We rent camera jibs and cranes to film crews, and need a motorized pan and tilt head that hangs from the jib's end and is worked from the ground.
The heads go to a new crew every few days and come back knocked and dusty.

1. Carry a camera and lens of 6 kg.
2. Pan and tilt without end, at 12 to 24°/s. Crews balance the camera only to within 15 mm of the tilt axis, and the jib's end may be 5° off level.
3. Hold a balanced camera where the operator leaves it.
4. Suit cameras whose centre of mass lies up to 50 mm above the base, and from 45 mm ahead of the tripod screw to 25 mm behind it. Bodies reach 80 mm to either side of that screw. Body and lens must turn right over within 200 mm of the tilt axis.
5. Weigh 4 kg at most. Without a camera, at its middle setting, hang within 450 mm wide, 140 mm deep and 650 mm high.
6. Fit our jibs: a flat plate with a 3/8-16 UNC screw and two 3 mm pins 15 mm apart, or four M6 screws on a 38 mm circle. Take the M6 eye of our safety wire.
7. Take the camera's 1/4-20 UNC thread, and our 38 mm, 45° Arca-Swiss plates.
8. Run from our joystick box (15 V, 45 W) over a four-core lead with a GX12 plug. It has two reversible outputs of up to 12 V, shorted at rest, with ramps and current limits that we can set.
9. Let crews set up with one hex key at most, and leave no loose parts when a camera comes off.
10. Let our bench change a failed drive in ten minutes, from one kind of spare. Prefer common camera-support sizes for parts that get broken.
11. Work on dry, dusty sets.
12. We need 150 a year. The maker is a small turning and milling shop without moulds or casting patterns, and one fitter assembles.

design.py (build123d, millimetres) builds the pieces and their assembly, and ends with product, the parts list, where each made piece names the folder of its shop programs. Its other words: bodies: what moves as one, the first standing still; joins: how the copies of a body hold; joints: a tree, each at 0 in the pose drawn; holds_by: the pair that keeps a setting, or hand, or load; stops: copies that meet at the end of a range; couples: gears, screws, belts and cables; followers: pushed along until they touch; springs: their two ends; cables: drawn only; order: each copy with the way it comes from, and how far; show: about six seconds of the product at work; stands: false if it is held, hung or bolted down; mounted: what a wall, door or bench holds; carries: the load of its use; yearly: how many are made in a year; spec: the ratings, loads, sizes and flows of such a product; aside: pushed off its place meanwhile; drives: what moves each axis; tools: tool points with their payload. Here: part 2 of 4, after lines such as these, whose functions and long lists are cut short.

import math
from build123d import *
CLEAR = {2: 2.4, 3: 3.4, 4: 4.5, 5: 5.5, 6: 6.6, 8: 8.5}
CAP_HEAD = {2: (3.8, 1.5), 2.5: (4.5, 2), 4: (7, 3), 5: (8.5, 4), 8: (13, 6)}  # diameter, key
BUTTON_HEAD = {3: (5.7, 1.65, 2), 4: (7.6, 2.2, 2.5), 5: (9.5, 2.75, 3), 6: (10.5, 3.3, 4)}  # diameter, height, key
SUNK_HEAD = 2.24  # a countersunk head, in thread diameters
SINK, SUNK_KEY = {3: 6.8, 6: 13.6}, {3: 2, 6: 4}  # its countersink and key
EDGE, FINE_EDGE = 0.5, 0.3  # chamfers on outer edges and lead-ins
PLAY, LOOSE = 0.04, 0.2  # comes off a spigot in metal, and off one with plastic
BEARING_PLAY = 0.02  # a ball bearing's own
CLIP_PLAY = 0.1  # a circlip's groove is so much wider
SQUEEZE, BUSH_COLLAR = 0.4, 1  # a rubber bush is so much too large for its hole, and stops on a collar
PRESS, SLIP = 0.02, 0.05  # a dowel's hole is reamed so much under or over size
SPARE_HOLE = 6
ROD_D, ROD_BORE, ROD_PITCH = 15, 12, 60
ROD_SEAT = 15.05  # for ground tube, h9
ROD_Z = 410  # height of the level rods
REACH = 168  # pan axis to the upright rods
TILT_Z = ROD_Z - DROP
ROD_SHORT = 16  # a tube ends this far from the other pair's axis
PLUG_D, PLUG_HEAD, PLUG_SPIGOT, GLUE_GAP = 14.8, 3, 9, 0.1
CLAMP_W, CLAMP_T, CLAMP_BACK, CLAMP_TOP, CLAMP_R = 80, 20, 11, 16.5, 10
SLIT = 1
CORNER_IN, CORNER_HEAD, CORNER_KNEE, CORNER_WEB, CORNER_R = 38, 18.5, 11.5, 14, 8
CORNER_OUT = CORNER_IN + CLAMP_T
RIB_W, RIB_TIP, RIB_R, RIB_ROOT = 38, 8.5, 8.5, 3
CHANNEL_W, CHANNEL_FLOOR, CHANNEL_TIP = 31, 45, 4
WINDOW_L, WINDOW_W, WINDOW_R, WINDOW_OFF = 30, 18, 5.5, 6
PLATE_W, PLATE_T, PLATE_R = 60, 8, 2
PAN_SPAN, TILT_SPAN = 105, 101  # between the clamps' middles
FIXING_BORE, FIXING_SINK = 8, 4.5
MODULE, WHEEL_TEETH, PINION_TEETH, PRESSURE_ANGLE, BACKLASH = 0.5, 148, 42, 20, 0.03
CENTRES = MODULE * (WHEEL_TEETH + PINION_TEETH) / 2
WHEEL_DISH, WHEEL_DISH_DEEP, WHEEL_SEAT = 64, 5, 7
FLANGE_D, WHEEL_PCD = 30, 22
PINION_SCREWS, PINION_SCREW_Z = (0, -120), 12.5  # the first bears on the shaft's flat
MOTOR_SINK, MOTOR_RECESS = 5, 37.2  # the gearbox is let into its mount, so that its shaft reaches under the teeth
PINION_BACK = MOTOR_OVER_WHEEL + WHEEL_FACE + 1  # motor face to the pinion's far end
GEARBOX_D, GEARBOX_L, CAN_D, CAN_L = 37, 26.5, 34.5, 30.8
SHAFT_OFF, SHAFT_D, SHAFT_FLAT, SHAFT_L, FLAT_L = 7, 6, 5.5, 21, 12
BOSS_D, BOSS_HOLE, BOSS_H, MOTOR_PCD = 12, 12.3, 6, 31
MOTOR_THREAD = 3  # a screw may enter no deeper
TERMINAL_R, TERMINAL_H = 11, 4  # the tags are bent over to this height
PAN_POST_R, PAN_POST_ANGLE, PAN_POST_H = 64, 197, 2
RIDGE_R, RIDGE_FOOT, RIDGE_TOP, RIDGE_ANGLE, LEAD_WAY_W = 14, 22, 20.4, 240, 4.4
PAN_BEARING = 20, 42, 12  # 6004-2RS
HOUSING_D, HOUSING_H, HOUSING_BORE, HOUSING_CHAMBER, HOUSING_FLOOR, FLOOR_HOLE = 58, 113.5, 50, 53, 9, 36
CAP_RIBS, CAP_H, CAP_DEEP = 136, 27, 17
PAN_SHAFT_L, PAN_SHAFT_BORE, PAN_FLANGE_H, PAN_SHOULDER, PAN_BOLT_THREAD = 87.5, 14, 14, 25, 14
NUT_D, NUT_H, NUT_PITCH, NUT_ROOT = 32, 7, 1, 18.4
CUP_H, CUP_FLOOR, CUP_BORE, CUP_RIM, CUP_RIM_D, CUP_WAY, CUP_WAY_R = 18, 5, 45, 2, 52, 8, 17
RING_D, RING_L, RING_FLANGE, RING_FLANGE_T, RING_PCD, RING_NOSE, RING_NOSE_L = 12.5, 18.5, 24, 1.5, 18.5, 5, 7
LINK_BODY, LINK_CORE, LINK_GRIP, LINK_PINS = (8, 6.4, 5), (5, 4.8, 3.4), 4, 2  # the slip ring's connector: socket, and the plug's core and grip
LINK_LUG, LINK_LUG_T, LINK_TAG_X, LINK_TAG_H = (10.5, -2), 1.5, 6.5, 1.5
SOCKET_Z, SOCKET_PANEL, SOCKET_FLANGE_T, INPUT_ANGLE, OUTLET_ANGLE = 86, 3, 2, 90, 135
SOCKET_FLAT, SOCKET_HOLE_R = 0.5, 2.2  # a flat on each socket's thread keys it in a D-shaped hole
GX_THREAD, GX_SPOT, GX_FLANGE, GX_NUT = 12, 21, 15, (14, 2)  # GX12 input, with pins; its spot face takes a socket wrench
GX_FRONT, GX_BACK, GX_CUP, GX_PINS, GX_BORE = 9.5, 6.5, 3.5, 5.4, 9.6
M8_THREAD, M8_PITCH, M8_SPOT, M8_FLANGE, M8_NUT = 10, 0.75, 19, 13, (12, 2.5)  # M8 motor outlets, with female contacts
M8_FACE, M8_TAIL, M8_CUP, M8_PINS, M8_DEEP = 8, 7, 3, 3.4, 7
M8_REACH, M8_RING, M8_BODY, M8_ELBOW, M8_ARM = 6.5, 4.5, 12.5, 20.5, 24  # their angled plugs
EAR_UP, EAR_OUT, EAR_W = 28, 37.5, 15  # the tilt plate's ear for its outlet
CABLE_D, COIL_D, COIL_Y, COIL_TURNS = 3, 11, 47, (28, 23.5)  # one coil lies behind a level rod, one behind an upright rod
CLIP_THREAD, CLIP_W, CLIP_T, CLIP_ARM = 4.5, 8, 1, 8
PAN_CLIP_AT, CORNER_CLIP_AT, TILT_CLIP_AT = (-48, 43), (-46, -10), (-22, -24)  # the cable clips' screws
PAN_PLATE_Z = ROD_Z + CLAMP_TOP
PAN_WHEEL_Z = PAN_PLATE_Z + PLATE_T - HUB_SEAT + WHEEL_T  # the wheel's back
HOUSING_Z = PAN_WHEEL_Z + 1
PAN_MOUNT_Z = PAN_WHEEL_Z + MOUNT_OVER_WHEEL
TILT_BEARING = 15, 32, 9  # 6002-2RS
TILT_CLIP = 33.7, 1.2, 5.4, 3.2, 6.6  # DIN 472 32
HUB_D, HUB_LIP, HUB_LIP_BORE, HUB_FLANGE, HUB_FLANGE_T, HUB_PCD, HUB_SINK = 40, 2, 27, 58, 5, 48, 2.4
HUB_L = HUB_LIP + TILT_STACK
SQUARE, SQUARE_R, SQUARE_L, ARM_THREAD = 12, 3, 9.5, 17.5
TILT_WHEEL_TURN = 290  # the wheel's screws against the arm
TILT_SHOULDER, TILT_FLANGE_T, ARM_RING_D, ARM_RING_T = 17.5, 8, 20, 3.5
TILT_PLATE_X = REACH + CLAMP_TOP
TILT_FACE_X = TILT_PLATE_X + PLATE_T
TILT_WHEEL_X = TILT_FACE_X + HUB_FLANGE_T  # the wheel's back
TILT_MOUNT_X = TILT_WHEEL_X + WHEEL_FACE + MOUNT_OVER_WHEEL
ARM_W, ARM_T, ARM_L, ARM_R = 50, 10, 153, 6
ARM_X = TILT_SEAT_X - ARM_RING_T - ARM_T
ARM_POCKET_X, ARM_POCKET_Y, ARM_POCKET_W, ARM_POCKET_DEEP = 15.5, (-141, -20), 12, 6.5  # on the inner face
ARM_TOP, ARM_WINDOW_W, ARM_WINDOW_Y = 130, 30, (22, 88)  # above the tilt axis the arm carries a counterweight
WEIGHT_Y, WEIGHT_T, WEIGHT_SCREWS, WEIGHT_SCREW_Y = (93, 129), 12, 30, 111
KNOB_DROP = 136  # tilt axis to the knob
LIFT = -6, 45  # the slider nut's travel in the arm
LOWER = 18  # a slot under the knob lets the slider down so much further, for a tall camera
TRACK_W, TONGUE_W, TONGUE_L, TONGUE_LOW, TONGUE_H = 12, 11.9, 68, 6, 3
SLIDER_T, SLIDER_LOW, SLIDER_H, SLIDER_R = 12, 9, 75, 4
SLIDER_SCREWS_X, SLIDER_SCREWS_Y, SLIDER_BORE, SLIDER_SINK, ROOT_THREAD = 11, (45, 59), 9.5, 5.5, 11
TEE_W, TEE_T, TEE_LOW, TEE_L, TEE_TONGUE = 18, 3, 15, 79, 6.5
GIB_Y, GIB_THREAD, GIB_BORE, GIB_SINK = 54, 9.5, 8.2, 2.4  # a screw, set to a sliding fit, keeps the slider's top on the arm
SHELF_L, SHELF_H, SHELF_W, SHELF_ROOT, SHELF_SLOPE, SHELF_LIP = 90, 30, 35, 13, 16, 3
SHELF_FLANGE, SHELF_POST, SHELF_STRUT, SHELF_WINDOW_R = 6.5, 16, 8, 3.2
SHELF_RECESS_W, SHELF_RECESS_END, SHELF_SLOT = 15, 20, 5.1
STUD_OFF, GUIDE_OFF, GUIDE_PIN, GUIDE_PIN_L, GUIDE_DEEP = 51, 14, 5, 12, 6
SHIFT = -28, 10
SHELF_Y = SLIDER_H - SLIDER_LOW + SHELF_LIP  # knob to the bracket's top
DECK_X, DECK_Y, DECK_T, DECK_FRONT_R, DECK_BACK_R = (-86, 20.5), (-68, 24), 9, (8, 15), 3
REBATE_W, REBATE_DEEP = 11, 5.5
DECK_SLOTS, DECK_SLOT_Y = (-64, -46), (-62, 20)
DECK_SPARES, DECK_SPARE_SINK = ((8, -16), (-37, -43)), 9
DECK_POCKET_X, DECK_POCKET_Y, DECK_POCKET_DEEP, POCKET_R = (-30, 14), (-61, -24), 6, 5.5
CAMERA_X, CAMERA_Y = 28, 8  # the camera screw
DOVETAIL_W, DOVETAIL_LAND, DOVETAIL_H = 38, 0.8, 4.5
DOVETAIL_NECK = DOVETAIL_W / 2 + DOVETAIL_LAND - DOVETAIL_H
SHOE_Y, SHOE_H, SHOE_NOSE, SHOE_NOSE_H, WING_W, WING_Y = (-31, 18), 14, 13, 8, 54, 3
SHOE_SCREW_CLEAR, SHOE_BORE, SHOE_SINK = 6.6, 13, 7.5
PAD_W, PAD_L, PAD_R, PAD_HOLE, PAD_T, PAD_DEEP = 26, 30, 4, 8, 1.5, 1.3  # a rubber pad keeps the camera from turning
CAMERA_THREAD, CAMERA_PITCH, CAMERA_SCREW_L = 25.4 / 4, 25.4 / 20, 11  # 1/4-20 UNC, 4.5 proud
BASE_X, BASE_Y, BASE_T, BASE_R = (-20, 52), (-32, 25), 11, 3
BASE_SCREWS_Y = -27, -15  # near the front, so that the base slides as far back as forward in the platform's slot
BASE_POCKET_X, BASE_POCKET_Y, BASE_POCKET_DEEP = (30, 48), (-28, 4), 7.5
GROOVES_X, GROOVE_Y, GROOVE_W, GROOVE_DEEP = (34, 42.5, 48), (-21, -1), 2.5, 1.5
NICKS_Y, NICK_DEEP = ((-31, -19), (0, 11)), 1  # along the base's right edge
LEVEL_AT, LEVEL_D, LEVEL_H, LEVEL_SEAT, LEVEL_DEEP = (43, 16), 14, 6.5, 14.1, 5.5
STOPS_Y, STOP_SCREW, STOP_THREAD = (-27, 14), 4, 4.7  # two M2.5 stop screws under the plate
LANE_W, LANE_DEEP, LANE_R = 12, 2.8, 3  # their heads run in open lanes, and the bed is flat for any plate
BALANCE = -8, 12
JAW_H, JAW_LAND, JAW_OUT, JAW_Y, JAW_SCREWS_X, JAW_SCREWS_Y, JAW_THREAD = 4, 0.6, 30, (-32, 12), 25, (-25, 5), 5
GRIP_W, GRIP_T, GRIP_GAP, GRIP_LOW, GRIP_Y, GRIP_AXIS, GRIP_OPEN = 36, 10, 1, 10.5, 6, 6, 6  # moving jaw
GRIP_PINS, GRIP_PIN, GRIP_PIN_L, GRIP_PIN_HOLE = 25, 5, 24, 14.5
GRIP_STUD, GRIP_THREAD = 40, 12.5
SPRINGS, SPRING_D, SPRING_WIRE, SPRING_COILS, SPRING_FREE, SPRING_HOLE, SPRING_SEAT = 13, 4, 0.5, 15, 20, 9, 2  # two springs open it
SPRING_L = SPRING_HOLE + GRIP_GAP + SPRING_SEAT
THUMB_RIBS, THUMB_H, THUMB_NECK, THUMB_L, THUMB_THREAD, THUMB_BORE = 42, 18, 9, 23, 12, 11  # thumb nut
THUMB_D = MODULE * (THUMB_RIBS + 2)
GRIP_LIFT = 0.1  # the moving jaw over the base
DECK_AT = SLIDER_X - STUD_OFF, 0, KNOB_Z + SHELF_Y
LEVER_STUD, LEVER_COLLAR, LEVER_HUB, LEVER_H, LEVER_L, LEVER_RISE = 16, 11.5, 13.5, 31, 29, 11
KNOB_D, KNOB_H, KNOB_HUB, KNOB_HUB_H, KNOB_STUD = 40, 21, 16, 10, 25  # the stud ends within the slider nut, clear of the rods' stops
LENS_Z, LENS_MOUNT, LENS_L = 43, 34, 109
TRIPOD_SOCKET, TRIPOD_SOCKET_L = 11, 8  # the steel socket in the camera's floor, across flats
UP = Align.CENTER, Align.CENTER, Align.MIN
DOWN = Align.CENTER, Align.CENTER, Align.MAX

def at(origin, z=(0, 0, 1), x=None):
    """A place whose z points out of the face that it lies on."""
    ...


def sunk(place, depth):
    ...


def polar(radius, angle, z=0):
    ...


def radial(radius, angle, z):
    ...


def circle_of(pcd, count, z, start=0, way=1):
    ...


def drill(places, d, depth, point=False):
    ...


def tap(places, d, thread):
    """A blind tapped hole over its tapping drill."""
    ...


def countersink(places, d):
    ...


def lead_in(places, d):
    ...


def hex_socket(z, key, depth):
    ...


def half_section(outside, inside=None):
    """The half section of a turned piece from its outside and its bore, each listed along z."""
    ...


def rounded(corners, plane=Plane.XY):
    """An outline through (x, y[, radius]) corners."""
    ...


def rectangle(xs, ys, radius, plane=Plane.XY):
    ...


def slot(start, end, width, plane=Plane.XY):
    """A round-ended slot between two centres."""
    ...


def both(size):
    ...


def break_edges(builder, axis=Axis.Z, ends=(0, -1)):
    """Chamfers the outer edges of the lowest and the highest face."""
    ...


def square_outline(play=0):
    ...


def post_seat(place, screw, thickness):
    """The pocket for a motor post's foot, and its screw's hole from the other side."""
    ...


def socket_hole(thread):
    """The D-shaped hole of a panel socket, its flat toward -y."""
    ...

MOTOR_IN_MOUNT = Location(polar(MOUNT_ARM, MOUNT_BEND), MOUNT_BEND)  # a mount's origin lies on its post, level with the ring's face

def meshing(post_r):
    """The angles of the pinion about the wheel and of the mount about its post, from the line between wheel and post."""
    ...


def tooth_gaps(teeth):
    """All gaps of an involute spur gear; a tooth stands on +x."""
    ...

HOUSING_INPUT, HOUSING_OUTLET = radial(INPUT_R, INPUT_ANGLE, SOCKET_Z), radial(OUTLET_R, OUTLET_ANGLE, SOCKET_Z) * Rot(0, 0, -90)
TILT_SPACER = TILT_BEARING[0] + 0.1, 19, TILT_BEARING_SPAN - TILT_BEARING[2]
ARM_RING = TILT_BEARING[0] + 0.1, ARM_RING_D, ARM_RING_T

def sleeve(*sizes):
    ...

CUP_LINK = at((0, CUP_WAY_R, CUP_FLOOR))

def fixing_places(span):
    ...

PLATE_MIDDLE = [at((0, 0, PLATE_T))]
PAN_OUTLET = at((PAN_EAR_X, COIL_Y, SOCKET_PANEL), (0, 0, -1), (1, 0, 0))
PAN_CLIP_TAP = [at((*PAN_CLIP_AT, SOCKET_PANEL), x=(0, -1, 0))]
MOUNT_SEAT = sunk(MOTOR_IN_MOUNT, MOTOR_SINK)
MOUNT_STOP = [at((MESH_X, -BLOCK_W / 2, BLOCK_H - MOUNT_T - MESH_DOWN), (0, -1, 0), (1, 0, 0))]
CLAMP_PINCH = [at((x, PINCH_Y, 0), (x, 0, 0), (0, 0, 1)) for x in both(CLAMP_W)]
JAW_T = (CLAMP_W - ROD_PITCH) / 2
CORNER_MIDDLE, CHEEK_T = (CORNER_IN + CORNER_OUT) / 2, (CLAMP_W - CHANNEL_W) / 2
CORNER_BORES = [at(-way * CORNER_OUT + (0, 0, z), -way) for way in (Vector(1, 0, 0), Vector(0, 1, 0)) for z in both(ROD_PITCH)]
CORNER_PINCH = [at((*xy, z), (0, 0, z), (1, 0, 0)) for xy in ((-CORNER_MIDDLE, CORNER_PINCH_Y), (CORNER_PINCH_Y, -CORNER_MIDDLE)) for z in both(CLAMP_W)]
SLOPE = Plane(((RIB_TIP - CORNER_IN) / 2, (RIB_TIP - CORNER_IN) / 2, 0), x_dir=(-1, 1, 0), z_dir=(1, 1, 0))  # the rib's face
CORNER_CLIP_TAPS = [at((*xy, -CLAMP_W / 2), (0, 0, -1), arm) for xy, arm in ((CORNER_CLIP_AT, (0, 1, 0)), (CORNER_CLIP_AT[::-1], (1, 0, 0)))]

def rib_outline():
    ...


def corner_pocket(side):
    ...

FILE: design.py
def corner_window():
    return rectangle([WINDOW_OFF + x for x in both(WINDOW_L)], both(WINDOW_W), WINDOW_R, SLOPE)


def make_corner_bracket():
    with BuildPart() as corner:
        extrude(rib_outline(), amount=CLAMP_W / 2, both=True)
        for side in (-1, 1):  # the rib's sides, with a blend at their root
            with BuildPart(mode=Mode.SUBTRACT) as pocket:
                extrude(corner_pocket(side), amount=side * RIB_W)
                fillet(pocket.edges().group_by(Axis.Z)[0 if side > 0 else -1], RIB_ROOT)
        break_edges(corner)
        far = CORNER_OUT + 1
        channel = [(-far, far), (-CHANNEL_FLOOR, far), (-CHANNEL_FLOOR, CHANNEL_TIP), (CHANNEL_TIP, -CHANNEL_FLOOR), (far, -CHANNEL_FLOOR), (far, -far), (-far, -far)]
        extrude(rounded(channel), amount=CHANNEL_W / 2, both=True, mode=Mode.SUBTRACT)
        extrude(corner_window(), amount=-CLAMP_T, mode=Mode.SUBTRACT)
        tap(CORNER_CLIP_TAPS, 3, CLIP_THREAD)
        drill(CORNER_BORES, ROD_SEAT, CLAMP_T)
        lead_in(CORNER_BORES, ROD_SEAT)
        drill(CORNER_PINCH, 5, CHEEK_T)
        drill(CORNER_PINCH, CLEAR[5], JAW_T)
        with Locations(*[(0, 0, z) for z in both(ROD_PITCH)]):
            with Locations((-CORNER_MIDDLE, CORNER_HEAD / 2), Location((CORNER_HEAD / 2, -CORNER_MIDDLE), 90)):
                Box(CLAMP_T, CORNER_HEAD, SLIT, mode=Mode.SUBTRACT)
    return corner.part


PLUG_OUTSIDE = [(ROD_BORE - GLUE_GAP, -PLUG_SPIGOT, EDGE), (ROD_BORE - GLUE_GAP, 0), (PLUG_D, 0), (PLUG_D, PLUG_HEAD, 1)]
PLUG_INSIDE = [(6, -PLUG_SPIGOT), (6, PLUG_HEAD)]  # M6 for the rod's stop


def make_rod_plug():
    with BuildPart() as plug:
        revolve(half_section(PLUG_OUTSIDE, PLUG_INSIDE), Axis.Z)
    return plug.part


# ---- Tilt unit

TILT_POST, TILT_POST_SCREW = Location((TILT_SPAN / 2, 0, PLATE_T), meshing(TILT_SPAN / 2)[1]), at((TILT_SPAN / 2, 0, 0), (0, 0, -1))
TILT_SPARE = [at((-TILT_SPAN / 2, 0, PLATE_T))]
TILT_HUB_TAPS = circle_of(HUB_PCD, 4, PLATE_T, 45)
TILT_OUTLET = at((EAR_UP, -EAR_OUT, PLATE_T - SOCKET_PANEL))
TILT_CLIP_TAP = [at((*TILT_CLIP_AT, 0), (0, 0, -1), (0, -1, 0))]


def tilt_plate_outline():
    (left, right), (back, front), tip = both(TILT_SPAN + CLAMP_T), both(PLATE_W), -EAR_OUT - EAR_W / 2
    low, high = (EAR_UP + x for x in both(EAR_W))
    ear = [(low, back, 6.5), (low, tip, 7), (high, tip, 7), (high, back, 6.5)]
    return rounded([(left, back, PLATE_R), *ear, (right, back, PLATE_R), (right, front, PLATE_R), (left, front, PLATE_R)])


def make_tilt_plate():
    with BuildPart() as plate:
        extrude(tilt_plate_outline(), amount=PLATE_T)
        with Locations((EAR_UP, -PLATE_W / 2, 0)):  # leaves the ear as thin as a panel
            Box(PLATE_W, PLATE_W, PLATE_T - SOCKET_PANEL, align=(Align.CENTER, Align.MAX, Align.MIN), mode=Mode.SUBTRACT)
        break_edges(plate)
        drill(fixing_places(TILT_SPAN), CLEAR[4], PLATE_T)
        drill(fixing_places(TILT_SPAN), FIXING_BORE, FIXING_SINK)
        post_seat(TILT_POST, TILT_POST_SCREW, PLATE_T)
        drill(TILT_SPARE, SPARE_HOLE, PLATE_T)
        drill(PLATE_MIDDLE, HUB_D, PLATE_T)
        lead_in(PLATE_MIDDLE, HUB_D)
        drill(TILT_HUB_TAPS, 4, PLATE_T)
        extrude(TILT_OUTLET * socket_hole(M8_THREAD), amount=SOCKET_PANEL, mode=Mode.SUBTRACT)
        tap(TILT_CLIP_TAP, 3, CLIP_THREAD)
    return plate.part


HUB_TOP, HUB_GROOVE_TOP = HUB_L + HUB_FLANGE_T, HUB_L + TILT_CLIP[1] + CLIP_PLAY
HUB_OUTSIDE = [(HUB_D - PLAY, 0, 1), (HUB_D - PLAY, HUB_L), (HUB_FLANGE, HUB_L), (HUB_FLANGE, HUB_TOP, EDGE)]
HUB_INSIDE = [
    (HUB_LIP_BORE, 0, EDGE), (HUB_LIP_BORE, HUB_LIP), (TILT_BEARING[1], HUB_LIP), (TILT_BEARING[1], HUB_L), (TILT_CLIP[0], HUB_L),
    (TILT_CLIP[0], HUB_GROOVE_TOP), (TILT_BEARING[1], HUB_GROOVE_TOP), (TILT_BEARING[1], HUB_TOP, EDGE)]
HUB_HOLES = circle_of(HUB_PCD, 4, HUB_TOP, 45)


def make_tilt_hub():
    with BuildPart() as hub:
        revolve(half_section(HUB_OUTSIDE, HUB_INSIDE), Axis.Z)
        drill(HUB_HOLES, CLEAR[4], HUB_FLANGE_T)
        drill(HUB_HOLES, FIXING_BORE, HUB_SINK)
    return hub.part


TILT_SHAFT_X = ARM_X + 1  # the shaft ends short of the arm's face, so that the screw clamps
TILT_SHAFT_L = TILT_WHEEL_X + WHEEL_SEAT - TILT_SHAFT_X
TILT_SHAFT_OUTSIDE = [
    (TILT_BEARING[0], 0, EDGE), (TILT_BEARING[0], TILT_FACE_X - TILT_SHAFT_X), (TILT_SHOULDER, TILT_FACE_X - TILT_SHAFT_X),
    (TILT_SHOULDER, TILT_SHAFT_L - TILT_FLANGE_T), (FLANGE_D - PLAY, TILT_SHAFT_L - TILT_FLANGE_T), (FLANGE_D - PLAY, TILT_SHAFT_L, EDGE)]
TILT_SHAFT_END = [at((0, 0, 0), (0, 0, -1))]
TILT_SHAFT_TAPS = circle_of(WHEEL_PCD, 3, TILT_SHAFT_L, TILT_WHEEL_TURN)


def make_tilt_shaft():
    with BuildPart() as shaft:
        revolve(half_section(TILT_SHAFT_OUTSIDE), Axis.Z)
        with BuildSketch():  # the square that drives the arm
            Circle(TILT_BEARING[0])
            add(square_outline(PLAY), mode=Mode.SUBTRACT)
        extrude(amount=SQUARE_L, mode=Mode.SUBTRACT)
        tap(TILT_SHAFT_END, 8, ARM_THREAD)
        drill(TILT_SHAFT_TAPS, 4, TILT_FLANGE_T)
    return shaft.part


def make_tilt_spacer():
    return sleeve(*TILT_SPACER)


def make_arm_ring():
    return sleeve(*ARM_RING)


# ---- Arm and platform


ARM_WEIGHT_TAPS = [at((x, WEIGHT_SCREW_Y, ARM_T)) for x in both(WEIGHT_SCREWS)]
WEIGHT_HOLES = [at((x, WEIGHT_SCREW_Y, 0), (0, 0, -1)) for x in both(WEIGHT_SCREWS)]


def arm_outline():
    return rectangle(both(ARM_W), (-ARM_L, ARM_TOP), ARM_R)


def arm_window():
    return rectangle(both(ARM_WINDOW_W), ARM_WINDOW_Y, ARM_R)


def track_outline():
    """The slot's ends stop the slider nut's tongue."""
    low = -KNOB_DROP - TONGUE_LOW
    return slot((0, low + LIFT[0] + TRACK_W / 2), (0, low + TONGUE_L + LIFT[1] - TRACK_W / 2), TRACK_W)


def arm_pockets():
    return [slot((x, ARM_POCKET_Y[0]), (x, ARM_POCKET_Y[1]), ARM_POCKET_W) for x in (-ARM_POCKET_X, ARM_POCKET_X)]


def make_tilt_arm():
    with BuildPart() as arm:
        extrude(arm_outline(), amount=ARM_T)
        extrude(square_outline(), amount=ARM_T, mode=Mode.SUBTRACT)
        extrude(track_outline(), amount=ARM_T, mode=Mode.SUBTRACT)
        extrude(arm_window(), amount=ARM_T, mode=Mode.SUBTRACT)
        chamfer(arm.faces().filter_by(Axis.Z).edges(), EDGE)
        extrude(arm_pockets(), amount=ARM_POCKET_DEEP, mode=Mode.SUBTRACT)
        drill(ARM_WEIGHT_TAPS, 5, ARM_T)
    return arm.part


def make_counterweight():
    """It lies on the arm's inner face; z = 0 is its own inner face, and the origin lies on the tilt axis."""
    with BuildPart() as weight:
        extrude(rectangle(both(ARM_W), WEIGHT_Y, ARM_R), amount=WEIGHT_T)
        break_edges(weight)
        drill(WEIGHT_HOLES, CLEAR[5], WEIGHT_T)
        drill(WEIGHT_HOLES, SLIDER_BORE, SLIDER_SINK)
    return weight.part


def tongue_outline(z, low):
    return slot((0, low + TRACK_W / 2), (0, TONGUE_L - TONGUE_LOW - TRACK_W / 2), TONGUE_W, Plane.XY.offset(z))


def slider_tongue():
    return tongue_outline(SLIDER_T, LOWER + TONGUE_LOW)


def slider_slot():
    """The slot's ends stop the knob's stud."""
    return slot((0, LOOSE / 2), (0, LOWER - LOOSE / 2), 6 + LOOSE)


def slider_outline():
    return rectangle(both(ARM_W), (-SLIDER_LOW, SLIDER_H - SLIDER_LOW), SLIDER_R)


SLIDER_GIB = [at((0, GIB_Y, SLIDER_T + TONGUE_H))]
SLIDER_HOLES = [at((x, y, SLIDER_T)) for x in (-SLIDER_SCREWS_X, SLIDER_SCREWS_X) for y in SLIDER_SCREWS_Y]


def make_slider():
    with BuildPart() as slider:
        extrude(slider_outline(), amount=SLIDER_T)
        break_edges(slider)
        extrude(slider_tongue(), amount=TONGUE_H)
        break_edges(slider, ends=(-1,))
        extrude(slider_slot(), amount=SLIDER_T, mode=Mode.SUBTRACT)
        tap(SLIDER_GIB, 4, GIB_THREAD)
        drill(SLIDER_HOLES, CLEAR[5], SLIDER_T)
        drill(SLIDER_HOLES, SLIDER_BORE, SLIDER_SINK)
    return slider.part


TEE_TAP = [at((0, 0, -TEE_TONGUE), (0, 0, -1))]
TEE_GIB = at((0, GIB_Y, TEE_T - GIB_SINK))


def tee_outline():
    return rectangle(both(TEE_W), (-TEE_LOW, TEE_L - TEE_LOW), 2)


def tee_tongue():
    return tongue_outline(0, -TONGUE_LOW)


def gib_slot(width):
    return slot((0, GIB_Y - LOWER), (0, GIB_Y), width, Plane.XY.offset(TEE_T))


def make_slider_nut():
    with BuildPart() as nut:
        extrude(tee_outline(), amount=TEE_T)
        extrude(tee_tongue(), amount=-TEE_TONGUE)
        break_edges(nut)
        drill(TEE_TAP, 6, TEE_TONGUE + TEE_T)
        extrude(gib_slot(CLEAR[4]), amount=-TEE_TONGUE - TEE_T, mode=Mode.SUBTRACT)
        extrude(gib_slot(GIB_BORE), amount=-GIB_SINK, mode=Mode.SUBTRACT)
    return nut.part


SHELF_RISE = math.tan(math.radians(SHELF_SLOPE))
SHELF_TAPS = [at((0, y - SHELF_Y, z), (1, 0, 0)) for z in (-SLIDER_SCREWS_X, SLIDER_SCREWS_X) for y in SLIDER_SCREWS_Y]
SHELF_UNDER = Plane((0, -SHELF_FLANGE, 0), x_dir=(1, 0, 0), z_dir=(0, -1, 0))  # the lever's seat


def shelf_outline():
    tip = -SHELF_H + (SHELF_L - SHELF_ROOT) * SHELF_RISE
    return rounded([(SHELF_LIP, 0, 1), (-SHELF_L, 0, 1), (-SHELF_L, tip, 2), (-SHELF_ROOT, -SHELF_H, 8), (SHELF_LIP, -SHELF_H)])


def shelf_window():
    low = -SHELF_H + (SHELF_POST - SHELF_ROOT) * SHELF_RISE + SHELF_STRUT
    apex = -SHELF_POST + (low + SHELF_FLANGE) / SHELF_RISE
    return rounded([(-SHELF_POST, -SHELF_FLANGE, SHELF_WINDOW_R), (apex, -SHELF_FLANGE, SHELF_WINDOW_R), (-SHELF_POST, low, SHELF_WINDOW_R)])


def shelf_recess():
    return slot((-SHELF_L - 2, 0), (-SHELF_RECESS_END - SHELF_RECESS_W / 2, 0), SHELF_RECESS_W, SHELF_UNDER)


def shelf_slot():
    """The slot's ends stop the lever's stud and the guide pin."""
    return slot((SHIFT[0] - STUD_OFF, 0), (GUIDE_OFF + SHIFT[1] - STUD_OFF, 0), SHELF_SLOT, SHELF_UNDER)


def make_platform_bracket():
    with BuildPart() as shelf:
        extrude(shelf_outline(), amount=SHELF_W / 2, both=True)
        extrude(shelf_window(), amount=SHELF_W / 2, both=True, mode=Mode.SUBTRACT)
        chamfer(shelf.faces().filter_by(Axis.Z).edges(), EDGE)
        with Locations((0, -SHELF_LIP)):  # leaves the lip that rests on the slider
            Box(2 * SHELF_LIP, SHELF_H, SHELF_W, align=(Align.MIN, Align.MAX, Align.CENTER), mode=Mode.SUBTRACT)
        extrude(shelf_recess(), amount=SHELF_H, mode=Mode.SUBTRACT)
        extrude(shelf_slot(), amount=-SHELF_FLANGE, mode=Mode.SUBTRACT)
        tap(SHELF_TAPS, 5, ROOT_THREAD)
    return shelf.part


DECK_STUD = [at((0, 0, 0), (0, 0, -1))]
DECK_GUIDE = [at((GUIDE_OFF, 0, 0), (0, 0, -1))]
DECK_SPARE_HOLES = [at((x, y, DECK_T)) for x, y in DECK_SPARES]


def deck_outline():
    return rounded([(DECK_X[0], DECK_Y[0], DECK_FRONT_R[0]), (DECK_X[1], DECK_Y[0], DECK_FRONT_R[1]), (DECK_X[1], DECK_Y[1], DECK_BACK_R), (DECK_X[0], DECK_Y[1], DECK_BACK_R)])


def deck_slots():
    return [slot((x, DECK_SLOT_Y[0] + CLEAR[5] / 2), (x, DECK_SLOT_Y[1] - CLEAR[5] / 2), CLEAR[5]) for x in DECK_SLOTS]


def deck_pocket():
    return rectangle(DECK_POCKET_X, DECK_POCKET_Y, 10)


def make_platform():
    with BuildPart() as deck:
        extrude(deck_outline(), amount=DECK_T)
        break_edges(deck)
        with Locations((DECK_X[0], DECK_Y[0], 0)):  # rebate under the free edge
            Box(REBATE_W, DECK_Y[1] - DECK_Y[0], REBATE_DEEP, align=Align.MIN, mode=Mode.SUBTRACT)
        extrude(deck_slots(), amount=DECK_T, mode=Mode.SUBTRACT)
        extrude(deck_pocket(), amount=DECK_POCKET_DEEP, mode=Mode.SUBTRACT)
        drill(DECK_STUD, 5, DECK_T)
        drill(DECK_GUIDE, GUIDE_PIN - PRESS, GUIDE_DEEP + 1, point=True)
        drill(DECK_SPARE_HOLES, SPARE_HOLE, DECK_T)
        countersink(DECK_SPARE_HOLES, DECK_SPARE_SINK)
    return deck.part


# ---- Quick release

BASE_SCREW_X = DECK_AT[0] + DECK_SLOTS[0] - CAMERA_X
BASE_TAPS = [at((BASE_SCREW_X, y, BASE_T)) for y in BASE_SCREWS_Y]
BASE_JAW_TAPS = [at((JAW_SCREWS_X, y, BASE_T)) for y in JAW_SCREWS_Y]
BASE_LEVEL = [at((*LEVEL_AT, BASE_T))]
BASE_GRIP_TAP, BASE_SPRINGS, BASE_GRIP_PINS = (
    [at((BASE_X[0], GRIP_Y + y, BASE_T - GRIP_AXIS), (-1, 0, 0)) for y in ys] for ys in ((0,), both(SPRINGS), both(GRIP_PINS)))


def base_outline():
    return rectangle(BASE_X, BASE_Y, BASE_R)


def base_grooves():
    return [slot((x, GROOVE_Y[0]), (x, GROOVE_Y[1]), GROOVE_W, Plane.XY.offset(BASE_T)) for x in GROOVES_X]


def base_nicks():
    return [slot((BASE_X[1], start), (BASE_X[1], end), GROOVE_W, Plane.XY.offset(BASE_T)) for start, end in NICKS_Y]


def base_lanes():
    """Their inner ends stop the heads of the plate's stop screws."""
    head, (front, rear) = CAP_HEAD[2.5][0], (CAMERA_Y + y for y in STOPS_Y)
    lanes = (BASE_Y[0] - LANE_R - 1, front + BALANCE[1] + head / 2), (rear + BALANCE[0] - head / 2, BASE_Y[1] + LANE_R + 1)
    return [rectangle(both(LANE_W), ys, LANE_R, Plane.XY.offset(BASE_T)) for ys in lanes]


def base_pocket():
    return rectangle(BASE_POCKET_X, BASE_POCKET_Y, POCKET_R)


def make_release_base():
    with BuildPart() as base:
        extrude(base_outline(), amount=BASE_T)
        break_edges(base)
        extrude(base_grooves(), amount=-GROOVE_DEEP, mode=Mode.SUBTRACT)
        extrude(base_nicks(), amount=-NICK_DEEP, mode=Mode.SUBTRACT)
        extrude(base_lanes(), amount=-LANE_DEEP, mode=Mode.SUBTRACT)
        extrude(base_pocket(), amount=BASE_POCKET_DEEP, mode=Mode.SUBTRACT)
        drill(BASE_LEVEL, LEVEL_SEAT, LEVEL_DEEP)
        drill(BASE_TAPS, 5, BASE_T)
        tap(BASE_JAW_TAPS, 3, JAW_THREAD)
        tap(BASE_GRIP_TAP, 6, GRIP_THREAD)
        drill(BASE_SPRINGS, SPRING_D + LOOSE, SPRING_HOLE)
        drill(BASE_GRIP_PINS, GRIP_PIN + SLIP, GRIP_PIN_HOLE, point=True)
    return base.part


JAW_HEEL = DOVETAIL_W / 2 + DOVETAIL_LAND  # where a jaw's slope meets the base
JAW_TIP = JAW_HEEL - JAW_H + JAW_LAND
JAW_HOLES = [at((JAW_SCREWS_X, y, JAW_H)) for y in JAW_SCREWS_Y]


def make_fixed_jaw():
    with BuildPart() as jaw:
        section = [(JAW_HEEL, 0), (JAW_OUT, 0), (JAW_OUT, JAW_H - EDGE), (JAW_OUT - EDGE, JAW_H), (JAW_TIP, JAW_H), (JAW_TIP, JAW_H - JAW_LAND)]
        extrude(rounded(section, Plane.XZ.offset(-JAW_Y[1])), amount=JAW_Y[1] - JAW_Y[0])
        drill(JAW_HOLES, CLEAR[3], JAW_H)
        countersink(JAW_HOLES, SINK[3])
    return jaw.part


GRIP_IN = BASE_X[0] - GRIP_GAP
GRIP_OUT = GRIP_IN - GRIP_T
GRIP_STUD_HOLE, GRIP_SEATS, GRIP_PIN_HOLES = ([at((GRIP_IN, y, -GRIP_AXIS), (1, 0, 0)) for y in ys] for ys in ((0,), both(SPRINGS), both(GRIP_PINS)))


def make_moving_jaw():
    """Its two pins slide in the base."""
    with BuildPart() as jaw:
        section = [(GRIP_OUT, -GRIP_LOW), (GRIP_IN, -GRIP_LOW), (GRIP_IN, GRIP_LIFT), (GRIP_LIFT - JAW_HEEL, GRIP_LIFT),
                   (-JAW_TIP, JAW_H - JAW_LAND), (-JAW_TIP, JAW_H), (GRIP_OUT + EDGE, JAW_H), (GRIP_OUT, JAW_H - EDGE)]
        extrude(rounded(section, Plane.XZ), amount=GRIP_W / 2, both=True)
        drill(GRIP_STUD_HOLE, 6 + LOOSE, GRIP_T)
        drill(GRIP_SEATS, SPRING_D + LOOSE, SPRING_SEAT)
        drill(GRIP_PIN_HOLES, GRIP_PIN - PRESS, GRIP_T)
    return jaw.part


def make_jaw_spring():
    with BuildPart() as spring:
        Cylinder(SPRING_D / 2, SPRING_L, align=UP)
        Cylinder(SPRING_D / 2 - SPRING_WIRE, SPRING_L, align=UP, mode=Mode.SUBTRACT)
    return spring.part


THUMB_OUTSIDE = [(THUMB_D, 0, 1), (THUMB_D, THUMB_H, EDGE), (THUMB_NECK, THUMB_H), (THUMB_NECK, THUMB_L, FINE_EDGE)]
THUMB_INSIDE = [(THUMB_BORE, 0), (THUMB_BORE, THUMB_L - THUMB_THREAD), (6, THUMB_L - THUMB_THREAD), (6, THUMB_L)]


def make_thumb_nut():
    """The head of its stud lies in the bore, and stops it when the jaw is open."""
    with BuildPart() as nut:
        revolve(half_section(THUMB_OUTSIDE, THUMB_INSIDE), Axis.Z)
        extrude(tooth_gaps(THUMB_RIBS), amount=THUMB_H, dir=(0, 0, 1), mode=Mode.SUBTRACT)  # grip ribs
    return nut.part


SHOE_HOLE = [at((0, 0, 0), (0, 0, -1))]
SHOE_STOPS = [at((0, y, 0), (0, 0, -1)) for y in STOPS_Y]


def shoe_outline(half):
    """The plate from above, half wide at its nose and flaring to the wing."""
    right = [(half, SHOE_Y[0], 1.5), (half, WING_Y + half - DOVETAIL_NECK, 5.5), (WING_W / 2, WING_Y + WING_W / 2 - DOVETAIL_NECK), (WING_W / 2, SHOE_Y[1], 1.5)]
    return rounded(right + [(-x, *rest) for x, *rest in right[::-1]], Plane.XY.offset(DOVETAIL_H))


def pad_outline(play=0, z=0):
    return rectangle(both(PAD_W + play), both(PAD_L + play), PAD_R, Plane.XY.offset(z))

def make_camera_plate():
    with BuildPart() as shoe:
        right = [(DOVETAIL_W / 2, 0), (DOVETAIL_W / 2, DOVETAIL_LAND), (DOVETAIL_NECK, DOVETAIL_H)]
        extrude(rounded(right + [(-x, z) for x, z in right[::-1]], Plane.XZ.offset(-SHOE_Y[1])), amount=SHOE_Y[1] - SHOE_Y[0])
        extrude(shoe_outline(DOVETAIL_NECK), amount=SHOE_H - DOVETAIL_H)
        with Locations((0, SHOE_Y[0], SHOE_NOSE_H)):  # clears the lens
            Box(WING_W, SHOE_NOSE, SHOE_H, align=(Align.CENTER, Align.MIN, Align.MIN), mode=Mode.SUBTRACT)
        extrude(pad_outline(LOOSE, SHOE_H), amount=-PAD_DEEP, mode=Mode.SUBTRACT)
        tap(SHOE_STOPS, 2.5, STOP_THREAD)
        drill(SHOE_HOLE, SHOE_SCREW_CLEAR, SHOE_H)
        drill(SHOE_HOLE, SHOE_BORE, SHOE_SINK)
    return shoe.part


def make_camera_pad():
    """Drawn as cut; the camera squeezes it flush with the plate."""
    with BuildPart() as pad:
        extrude(pad_outline(), amount=PAD_T)
        drill([at((0, 0, PAD_T))], PAD_HOLE, PAD_T)
    return pad.part


# ---- Bought parts


def make_rod(length):
    with BuildPart() as rod:
        Cylinder(ROD_D / 2, length, align=UP)
        Cylinder(ROD_BORE / 2, length, align=UP, mode=Mode.SUBTRACT)
    return rod.part


def make_cap_screw(d, length):
    head, key = CAP_HEAD[d]
    with BuildPart() as screw:
        revolve(half_section([(d, -length, 0.1 * d), (d, 0), (head, 0), (head, d, 0.08 * d)]), Axis.Z)
        hex_socket(d, key, 0.55 * d)
    return screw.part


def make_button_screw(d, length):
    head, height, key = BUTTON_HEAD[d]
    with BuildPart() as screw:
        with BuildSketch(Plane.XZ):
            with BuildLine():
                Polyline((0.38 * d, height), (0, height), (0, -length), (0.4 * d, -length), (d / 2, 0.1 * d - length), (d / 2, 0), (head / 2, 0), (head / 2, 0.15 * height))
                RadiusArc((head / 2, 0.15 * height), (0.38 * d, height), -0.6 * head)
            make_face()
        revolve(axis=Axis.Z)
        hex_socket(height, key, 0.6 * height)
    return screw.part


def make_countersunk_screw(d, length):
    with BuildPart() as screw:
        revolve(half_section([(d, -length, 0.1 * d), (d, -0.62 * d), (SUNK_HEAD * d, 0)]), Axis.Z)
        hex_socket(0, SUNK_KEY[d], 0.44 * d)
    return screw.part


def make_set_screw(d, length):
    with BuildPart() as screw:
        revolve(half_section([(d, -length, 0.12 * d), (d, 0)]), Axis.Z)
        hex_socket(0, d / 2, 1.5)
    return screw.part


def make_washer(bore, outside, thickness):
    with BuildPart() as washer:
        Cylinder(outside / 2, thickness, align=UP)
        Cylinder(bore / 2, thickness, align=UP, mode=Mode.SUBTRACT)
    return washer.part


def make_dowel(d, length):
    with BuildPart() as dowel:
        revolve(half_section([(d, 0, 0.1 * d), (d, length, 0.1 * d)]), Axis.Z)
    return dowel.part


def make_bearing_ring(bearing, outer):
    """The outer ring carries the balls and seals."""
    bore, outside, width = bearing
    split = bore + 0.32 * (outside - bore)
    with BuildPart() as ring:
        if outer:
            land = outside - 0.25 * (outside - bore)
            seals = [(land, 0), (land, 0.4), (split + BEARING_PLAY, 0.4), (split + BEARING_PLAY, width - 0.4), (land, width - 0.4), (land, width)]
            revolve(half_section([(outside, 0, EDGE), (outside, width, EDGE)], seals), Axis.Z)
        else:
            revolve(half_section([(split, 0), (split, width)], [(bore, 0, EDGE), (bore, width, EDGE)]), Axis.Z)
    return ring.part


def make_circlip(groove, thickness, lug, width, gap):
    outer, eye = groove / 2, 2.5
    eyes = [(side * (gap / 2 + eye), -math.sqrt((outer - lug / 2) ** 2 - (gap / 2 + eye) ** 2)) for side in (-1, 1)]
    with BuildPart() as clip:
        with BuildSketch():
            Circle(outer + 1)
            with Locations((0, -0.2 * width)):
                Circle(outer - 0.8 * width, mode=Mode.SUBTRACT)
            with Locations(*eyes):
                Circle(lug / 2)
                Circle(eye / 2, mode=Mode.SUBTRACT)
            Rectangle(gap, 2 * outer, align=(Align.CENTER, Align.MAX), mode=Mode.SUBTRACT)
            Circle(outer, mode=Mode.INTERSECT)
        extrude(amount=thickness)
    return clip.part


def make_locknut():
    with BuildPart() as nut:
        revolve(half_section([(PAN_SHOULDER + 1, 0), (PAN_SHOULDER + 1, 2), (NUT_D, 2), (NUT_D, NUT_H, EDGE)], [(PAN_BEARING[0], 0), (PAN_BEARING[0], NUT_H)]), Axis.Z)
        with PolarLocations(NUT_D / 2, 4):
            Box(4, 4, NUT_H, align=UP, mode=Mode.SUBTRACT)
    return nut.part


def make_slip_ring_stator():
    """z = 0 is the flange's seat; the capsule hangs below it."""
    with BuildPart() as stator:
        Cylinder(RING_FLANGE / 2, RING_FLANGE_T, align=UP)
        Cylinder(RING_D / 2, RING_L, align=DOWN)
        drill([at((0, 0, -RING_L), (0, 0, -1))], RING_NOSE + 0.06, RING_L - 2)
        drill(circle_of(RING_PCD, 3, RING_FLANGE_T, 30), CLEAR[2], RING_FLANGE_T)
    return stator.part


def make_slip_ring_rotor():
    with BuildPart() as rotor:
        revolve(half_section([(RING_NOSE, -RING_L - RING_NOSE_L, FINE_EDGE), (RING_NOSE, -2.05)]), Axis.Z)
    return rotor.part


def make_rubber_bush(bore, hole, length):
    """Drawn as moulded; z = 0 is the collar's seat."""
    body, collar = hole + SQUEEZE, hole + 2 * BUSH_COLLAR
    with BuildPart() as bush:
        revolve(half_section([(body, -length, FINE_EDGE), (body, 0), (collar, 0), (collar, BUSH_COLLAR)], [(bore, -length), (bore, BUSH_COLLAR)]), Axis.Z)
    return bush.part


def make_cable_clip():
    """Drawn closed, about its screw; the cable runs along y."""
    loop = CABLE_D / 2 + CLIP_T
    with BuildPart() as clip:
        extrude(rectangle((-CLIP_W / 2, CLIP_ARM), both(CLIP_W), 1), amount=2 * CLIP_T)
        with Locations(at((CLIP_ARM, 0, loop), (0, 1, 0))):
            Cylinder(loop, CLIP_W)
            Cylinder(CABLE_D / 2, CLIP_W, mode=Mode.SUBTRACT)
        drill([at((0, 0, 2 * CLIP_T))], CLEAR[3], 2 * CLIP_T)
    return clip.part


INPUT_PINS = [polar(GX_PINS / 2, 135 + 90 * k) for k in range(4)]
OUTLET_PINS = [polar(M8_PINS / 2, 30 + 120 * k) for k in range(3)]


def socket_flat(thread, length):
    with Locations((0, SOCKET_FLAT - thread / 2, 0)):
        Box(thread, thread, length, align=(Align.CENTER, Align.MAX, Align.MIN), mode=Mode.SUBTRACT)


def make_input_socket():
    """z = 0 is the panel's back; the plug comes from +z."""
    with BuildPart() as socket:
        outside = [(GX_THREAD, -GX_BACK), (GX_THREAD, -SOCKET_FLANGE_T), (GX_FLANGE, -SOCKET_FLANGE_T), (GX_FLANGE, 0), (GX_THREAD, 0), (GX_THREAD, GX_FRONT, 0.4)]
        revolve(half_section(outside, [(0, -GX_BACK), (0, 1), (GX_BORE, 1), (GX_BORE, GX_FRONT)]), Axis.Z)
        socket_flat(GX_THREAD, GX_FRONT)
        with Locations((0, GX_BORE / 2, 1)):  # keyway
            Box(2.2, 1.2, GX_FRONT, align=UP, mode=Mode.SUBTRACT)
        with Locations(*[pin - (0, 0, GX_BACK + GX_CUP) for pin in INPUT_PINS]):
            Cylinder(0.5, GX_CUP + GX_BACK + GX_FRONT - 2, align=UP)
    return socket.part


def make_motor_socket():
    """z = 0 is the panel's back; the plug comes from +z."""
    floor = M8_FACE - M8_DEEP
    with BuildPart() as socket:
        outside = [(M8_THREAD, -M8_TAIL), (M8_THREAD, -SOCKET_FLANGE_T), (M8_FLANGE, -SOCKET_FLANGE_T), (M8_FLANGE, 0), (M8_THREAD, 0), (M8_THREAD, M8_FACE, FINE_EDGE)]
        inside = [(0, -M8_TAIL), (0, M8_FACE - 0.5), (5.4, M8_FACE - 0.5), (5.4, floor), (8, floor), (8, M8_FACE)]
        revolve(half_section(outside, inside), Axis.Z)
        socket_flat(M8_THREAD, M8_FACE)
        with Locations((0, 2.7, floor)):  # keyway
            Box(0.9, 0.7, M8_DEEP, align=UP, mode=Mode.SUBTRACT)
        drill([at(pin + (0, 0, M8_FACE)) for pin in OUTLET_PINS], 1.04, M8_DEEP)
        with Locations(*[pin - (0, 0, M8_TAIL) for pin in OUTLET_PINS]):
            Cylinder(0.7, M8_CUP, align=DOWN)
    return socket.part


LINK_MOUTH, AHEAD = Pos(0, 0, LINK_BODY[2] / 2), (Align.MIN, Align.CENTER, Align.CENTER)


def link_core(play=0, mode=Mode.ADD):
    """The plug's core with its key."""
    length, width, height = LINK_CORE
    with Locations(LINK_MOUTH):
        Box(length, width + play, height + play, align=AHEAD, mode=mode)
        with Locations((0, 0, height / 2)):
            Box(length, 1 + play, 0.8 + play, align=AHEAD, mode=mode)


def make_ring_socket():
    """z = 0 is its seat; the plug comes from -x."""
    with BuildPart() as socket:
        with Locations(LINK_MOUTH):
            Box(*LINK_BODY, align=AHEAD)
        extrude(slot((LINK_BODY[0] - 1, 0), LINK_LUG, 4.5), amount=LINK_LUG_T)
        drill([at((*LINK_LUG, LINK_LUG_T))], CLEAR[2], LINK_LUG_T)
        link_core(PLAY, Mode.SUBTRACT)
        with Locations(*[(LINK_TAG_X, y, LINK_BODY[2]) for y in both(LINK_PINS)]):
            Cylinder(0.4, LINK_TAG_H, align=UP)
    return socket.part


def make_ring_plug():
    """Drawn plugged in, in the socket's coordinates."""
    with BuildPart() as plug:
        link_core()
        with Locations(LINK_MOUTH * Pos(-LINK_GRIP, 0, 0)):
            Box(LINK_GRIP, LINK_CORE[1] + 0.6, LINK_CORE[2] + 0.6, align=AHEAD)
    return plug.part


def make_panel_nut(d, flats, height):
    with BuildPart() as nut:
        with BuildSketch():
            RegularPolygon(flats / 2, 6, major_radius=False)
            Circle(d / 2, mode=Mode.SUBTRACT)
        extrude(amount=height)
    return nut.part


def make_motor_plug():
    """Drawn plugged in, in the socket's coordinates; its lead leaves along +x."""
    front, arm = M8_FACE - M8_REACH, at((0, 0, M8_ELBOW), (1, 0, 0))
    with BuildPart() as plug:
        outside = [(8, front, 0.4), (8, M8_FACE), (10, M8_FACE), (10, M8_FACE + M8_RING), (M8_BODY, M8_FACE + M8_RING), (M8_BODY, M8_ELBOW + M8_BODY / 2 + 0.5, 2.5)]
        revolve(half_section(outside, [(5.6, front), (5.6, M8_FACE + 0.5), (0, M8_FACE + 0.5), (0, outside[-1][1])]), Axis.Z)
        with Locations(arm):
            Cylinder(M8_BODY / 2 - 0.1, M8_ARM - 10, align=UP)
            Cylinder(M8_BODY / 2 - 0.8, M8_ARM, align=UP)  # gland nut
        drill([sunk(arm, -M8_ARM)], 5, M8_ARM / 2)
        with Locations(*[pin + (0, 0, M8_FACE + 0.5) for pin in OUTLET_PINS]):
            Cylinder(0.5, 5.5, align=DOWN)
    return plug.part


def make_gearmotor():
    """z = 0 is the gearbox's face; the shaft leaves it downward, off centre toward +y."""
    end = GEARBOX_L + CAN_L
    with BuildPart() as motor:
        revolve(half_section([(GEARBOX_D, 0), (GEARBOX_D, 8), (GEARBOX_D - 1, 8), (GEARBOX_D - 1, 9.5), (GEARBOX_D, 9.5), (GEARBOX_D, GEARBOX_L),
                              (CAN_D, GEARBOX_L), (CAN_D, end, 1.5), (10, end), (10, end + 2.5)]), Axis.Z)
        with Locations((0, SHAFT_OFF, 0)):
            Cylinder(BOSS_D / 2, BOSS_H, align=DOWN)
            Cylinder(SHAFT_D / 2 + 0.02, 2 * BOSS_H, mode=Mode.SUBTRACT)
        drill(circle_of(MOTOR_PCD, 6, 0, 30, -1), 3, MOTOR_THREAD + 1)
        with Locations((0, 0, end)), PolarLocations(TERMINAL_R, 2, RIDGE_ANGLE + 90):
            Box(0.5, 3, TERMINAL_H, align=UP)
    return motor.part


def make_gearmotor_shaft():
    with BuildPart() as shaft:
        revolve(half_section([(SHAFT_D - 0.02, -SHAFT_L, EDGE), (SHAFT_D - 0.02, BOSS_H - 0.05)]), Axis.Z)
        with Locations((SHAFT_FLAT - SHAFT_D / 2, 0, -SHAFT_L)):
            Box(SHAFT_D, SHAFT_D, FLAT_L, align=(Align.MIN, Align.CENTER, Align.MIN), mode=Mode.SUBTRACT)
    return shaft.part


LEVER_CORE = [(8, LEVER_COLLAR), (8, LEVER_COLLAR + 8), (4, LEVER_COLLAR + 8), (4, LEVER_H)]


def make_lever_stud():
    with BuildPart() as stud:
        revolve(half_section([(5, -LEVER_STUD, EDGE), (5, 0), (10, 0), (10, LEVER_COLLAR), *LEVER_CORE, (7, LEVER_H), (7, LEVER_H + 3, 1)]), Axis.Z)
        hex_socket(LEVER_H + 3, 2.5, 2)
    return stud.part


def make_lever_handle():
    with BuildPart() as handle:
        for x, width, high, top in ((0, 12, 10, LEVER_H - 0.5), (0.65 * LEVER_L, 9, 8, LEVER_H + 0.6 * LEVER_RISE), (LEVER_L, 8, 9, LEVER_H + LEVER_RISE)):
            with BuildSketch(Plane.YZ.offset(x)):
                with Locations((0, top - high / 2)):
                    RectangleRounded(width, high, 1.2)
        loft(ruled=True)
        revolve(half_section([(LEVER_HUB - 0.5, LEVER_COLLAR, EDGE), (LEVER_HUB, LEVER_H - 10), (LEVER_HUB - 0.5, LEVER_H, 1)]), Axis.Z)
        revolve(half_section(LEVER_CORE + [(7.5, LEVER_H), (7.5, LEVER_H + 4)]), Axis.Z, mode=Mode.SUBTRACT)
    return handle.part


def make_knob():
    with BuildPart() as knob:
        with BuildSketch(Plane.XY.offset(KNOB_HUB_H)) as star:
            Circle(KNOB_D / 2)
            with PolarLocations(0.62 * KNOB_D, 6):
                Circle(0.19 * KNOB_D, mode=Mode.SUBTRACT)
            fillet(star.vertices(), 2.5)
        extrude(amount=KNOB_H - KNOB_HUB_H)
        fillet(knob.faces().sort_by(Axis.Z)[-1].edges(), 2)
        Cone(KNOB_HUB / 2, KNOB_HUB / 2 + 3, KNOB_HUB_H, align=UP)
        Cylinder(4, KNOB_HUB_H + 2, align=UP, mode=Mode.SUBTRACT)
    return knob.part


def make_knob_stud():
    with BuildPart() as stud:
        revolve(half_section([(6, -KNOB_STUD, 0.6), (6, 0), (8, 0), (8, KNOB_HUB_H + 2)]), Axis.Z)
    return stud.part


def make_level():
    with BuildPart() as level:
        Cylinder(LEVEL_D / 2, LEVEL_H, align=UP)
        fillet(level.edges().group_by(Axis.Z)[-1], 0.8)
    return level.part


def make_camera_screw():
    with BuildPart() as screw:
        revolve(half_section([(CAMERA_THREAD, -CAMERA_SCREW_L, 0.6), (CAMERA_THREAD, 0), (12, 0), (12, 4, EDGE)]), Axis.Z)
        hex_socket(4, 4, 2.5)
    return screw.part


def make_camera_body():
    """A full-frame reflex body on its tripod socket, looking along -y"""
    front, side = -20, 64
    with BuildPart() as camera:
        outline = [(-86, 0, 10), (57, 0, 10), (side, 13, 14), (side, 74, 30), (60, 88, 9), (0, 94, 40), (-86, 83, 12)]
        extrude(rounded(outline, Plane.XZ.offset(-22)), amount=22 - front)
        fillet(camera.faces().filter_by(Axis.Y).edges(), 7)
        with BuildPart() as grip:
            extrude(rounded([(-46, 1, 13), (13, 1, 13), (13, 83, 13), (-26, 85, 20), (-46, 73, 13)], Plane.YZ.offset(-85.5)), amount=33)
            fillet(grip.faces().filter_by(Axis.X).edges(), 11)
        for z, width, ahead, back, radius in ((3, 60, -30, 0, 8), (22, 70, -32, 4, 8), (LENS_Z, 74, -33, 10, 8), (64, 73, -33, 18, 10), (82, 68, -33, 24, 12),
                                              (100, 55, -31, 26, 14), (110, 37, -20, 25, 12), (115, 22, -6, 22, 7)):
            with BuildSketch(Plane.XY.offset(z)):  # mirror box and prism
                with Locations((0, (ahead + back) / 2)):
                    RectangleRounded(width, back - ahead, radius)
        loft()
        with BuildPart() as brow:
            extrude(rounded([(-23, 88, 3), (23, 88, 3), (19, 103, 5), (-19, 103, 5)], Plane.XZ.offset(15)), amount=20)
            fillet(brow.faces().sort_by(Axis.Y)[0].edges(), 2.5)
        with Locations((-8, 9, 115), (8, 9, 115)):  # flash shoe
            Box(4, 18, 2.5, align=UP)
        with Locations(at((43, 1, 89), (0.15, 0, 1))):  # mode dial
            Cylinder(12.5, 9, align=UP)
            Cylinder(3, 10, align=UP)
            with PolarLocations(12.5, 36), Locations((0, 0, 3)):
                Box(0.8, 0.8, 6, align=UP, mode=Mode.SUBTRACT)
        with Locations((-74, -11, 80), (-64, -11, 82), (-54, -11, 83.5), (-43, -11, 85), (-64, -27, 79)):  # buttons
            Cylinder(2.5, 6.5, align=UP)
        with Locations(at((-68, -35, 74), (0, -0.6, 1))):  # shutter button
            Cylinder(5, 6, align=UP)
        with Locations(at((-66, -20, 78), (0, 1, 0))):  # main dial
            Cylinder(9, 4)
        with Locations(at((42, front, LENS_Z + 1), (0, -1, 0))):  # lens release in its collar
            Cone(12.5, 10, 3.5, align=UP)
            Cylinder(7.5, 6, align=UP)
        extrude(rectangle((40, 56), (66, 80), 2, Plane.XZ.offset(-front - 3)), amount=4)  # name plate
        drill([at((45, front, 84), (0, -1, 0)) * place for place in circle_of(4, 5, 0)], 0.9, 3)  # microphone
        with BuildSketch(Plane.YZ.offset(side)):  # seams of the port covers
            with Locations((2, 42)):
                RectangleRounded(24, 52, 2)
            with Locations((2, 65)):
                RectangleRounded(22.8, 4.8, 1.4, mode=Mode.SUBTRACT)
            with Locations((2, 39.3)), GridLocations(11.7, 0, 2, 1):
                RectangleRounded(11.1, 45.4, 1.4, mode=Mode.SUBTRACT)
        extrude(amount=-0.8, mode=Mode.SUBTRACT)
        with Locations((side, 5, 77), (-86, 5, 72)):  # strap lugs
            Box(7, 14, 2)
            Box(3, 10, 2, mode=Mode.SUBTRACT)
        with Locations(at((0, front, LENS_Z), (0, -1, 0))):  # lens mount
            Cylinder(34, LENS_MOUNT + 1 + front, align=UP)
        hex_socket(TRIPOD_SOCKET_L, TRIPOD_SOCKET, TRIPOD_SOCKET_L)
    return camera.part


def make_tripod_socket():
    with BuildPart() as socket:
        with BuildSketch():
            RegularPolygon(TRIPOD_SOCKET / 2, 6, major_radius=False)
            Circle(CAMERA_THREAD / 2, mode=Mode.SUBTRACT)
        extrude(amount=TRIPOD_SOCKET_L)
    return socket.part


def make_camera_lens():
    with BuildPart() as lens:
        seams = [row for z in (94, 96, 98) for row in ((88, z), (87.4, z + 0.3), (88, z + 0.6))]
        barrel = [(66, 0), (66, 4), (76, 8), (76, 14), (80, 14, EDGE), (80, 34, EDGE), (78, 34), (78, 54), (81, 54, EDGE), (81, 72), (83, 82), (88, 92),
                  *seams, (88, LENS_L - 8), (91, LENS_L - 6), (91, LENS_L, 0.8)]
        bore = [(0, 0), (0, LENS_L - 24), (54, LENS_L - 24), (54, LENS_L - 20), (64, LENS_L - 17), (64, LENS_L - 16), (71, LENS_L - 14), (71, LENS_L - 12),
                (80, LENS_L - 11), (80, LENS_L - 3), (84, LENS_L - 3), (84, LENS_L)]
        revolve(half_section(barrel, bore), Axis.Z)
        for start, length, d, ribs in ((17, 14, 80, 72), (57, 12, 81, 96)):  # ribbed zoom and focus rings
            with Locations((0, 0, start)), PolarLocations(d / 2, ribs):
                Box(1.2, 1, length, align=UP, mode=Mode.SUBTRACT)
        for angle, span, top in ((-42, 50, 41.5), (65, 40, 39.5)):  # switch panel and distance window
            revolve(rectangle((37, top), (37, 51), 1, Plane.XZ.rotated((0, 0, angle))), Axis.Z, span)
        with Locations(radial(41, -12, 44)):  # focus switch
            Box(8, 5, 3)
    return lens.part


def make_lens_glass():
    with BuildPart() as glass:
        Cylinder(27, 9, align=UP)
        with Locations((0, 0, 9 - 60)):
            Sphere(60, rotation=(90, 0, 0), mode=Mode.INTERSECT)
    return glass.part


# ---- Where things stand


def on_pan(z):
    return Location((0, 0, z))


def on_tilt(x, z=TILT_Z):
    return at((x, 0, z), (1, 0, 0), (0, 1, 0))


def motor_unit(face, post_r, post_angle, wheel_turn, screw_angle):
    """The mount, swung about its post until the pinion meshes, and the motor's shaft, turned so that the teeth fall into each other."""
    mesh, swing = (post_angle + angle for angle in meshing(post_r))
    step = 360 / PINION_TEETH
    turn = mesh + 180 + ((mesh - wheel_turn) * WHEEL_TEETH / 360 + 0.5) * step
    return face * Location(polar(post_r, post_angle), swing), face * Location(polar(CENTRES, mesh, -MOTOR_SINK), turn + round((screw_angle - turn) / step) * step)


PAN_MOUNT, PAN_ROTOR = motor_unit(on_pan(PAN_MOUNT_Z), PAN_POST_R, PAN_POST_ANGLE, 0, 100)
TILT_MOUNT, TILT_ROTOR = motor_unit(on_tilt(TILT_MOUNT_X), TILT_SPAN / 2, 90, TILT_WHEEL_TURN, 215)
MOUNTS, ROTORS = (PAN_MOUNT, TILT_MOUNT), (PAN_ROTOR, TILT_ROTOR)
MOTORS = [mount * MOUNT_SEAT for mount in MOUNTS]
COVERS = [mount * MOTOR_IN_MOUNT * Rot(0, 0, RIDGE_ANGLE) for mount in MOUNTS]
MESH_STOPS = [mount * MOUNT_STOP[0] for mount in MOUNTS]
PINION_SEATS = [rotor * radial(seat + 5, angle, PINION_SCREW_Z - PINION_BACK) for rotor in ROTORS
                for seat, angle in zip((SHAFT_FLAT - SHAFT_D / 2, SHAFT_D / 2 - 0.01), PINION_SCREWS)]
WHEELS = at((0, 0, PAN_WHEEL_Z), (0, 0, -1), (1, 0, 0)), on_tilt(TILT_WHEEL_X) * Rot(0, 0, TILT_WHEEL_TURN)
HOUSING = on_pan(HOUSING_Z)
CAP = HOUSING * Pos(0, 0, HOUSING_H - CAP_DEEP)
CUP = HOUSING * Pos(0, 0, HOUSING_H - CUP_H)
SLIP_RING, LINK = CUP * Pos(0, 0, CUP_FLOOR), CUP * CUP_LINK
PAN_PLATE = on_pan(PAN_PLATE_Z)
TILT_PLATE = on_tilt(TILT_PLATE_X) * Rot(0, 0, 90)
HUB = on_tilt(TILT_FACE_X - HUB_L)
INPUT = HOUSING * HOUSING_INPUT
OUTLETS = HOUSING * HOUSING_OUTLET, TILT_PLATE * TILT_OUTLET, PAN_PLATE * PAN_OUTLET
CLAMPS = [on_tilt(x, ROD_Z) for x in both(PAN_SPAN)] + [at((REACH, 0, TILT_Z + z), (0, 0, 1), (0, -1, 0)) for z in both(TILT_SPAN)]
CORNER = at((REACH, 0, ROD_Z), (0, -1, 0), (1, 0, 0))
CLIPS = [PAN_PLATE * PAN_CLIP_TAP[0], *[CORNER * place for place in CORNER_CLIP_TAPS], TILT_PLATE * TILT_CLIP_TAP[0]]
PINCHES = [clamp * place for clamp in CLAMPS for place in CLAMP_PINCH] + [CORNER * place for place in CORNER_PINCH]
LEVEL_RODS = [at((REACH - ROD_SHORT, y, ROD_Z), (-1, 0, 0)) for y in both(ROD_PITCH)]
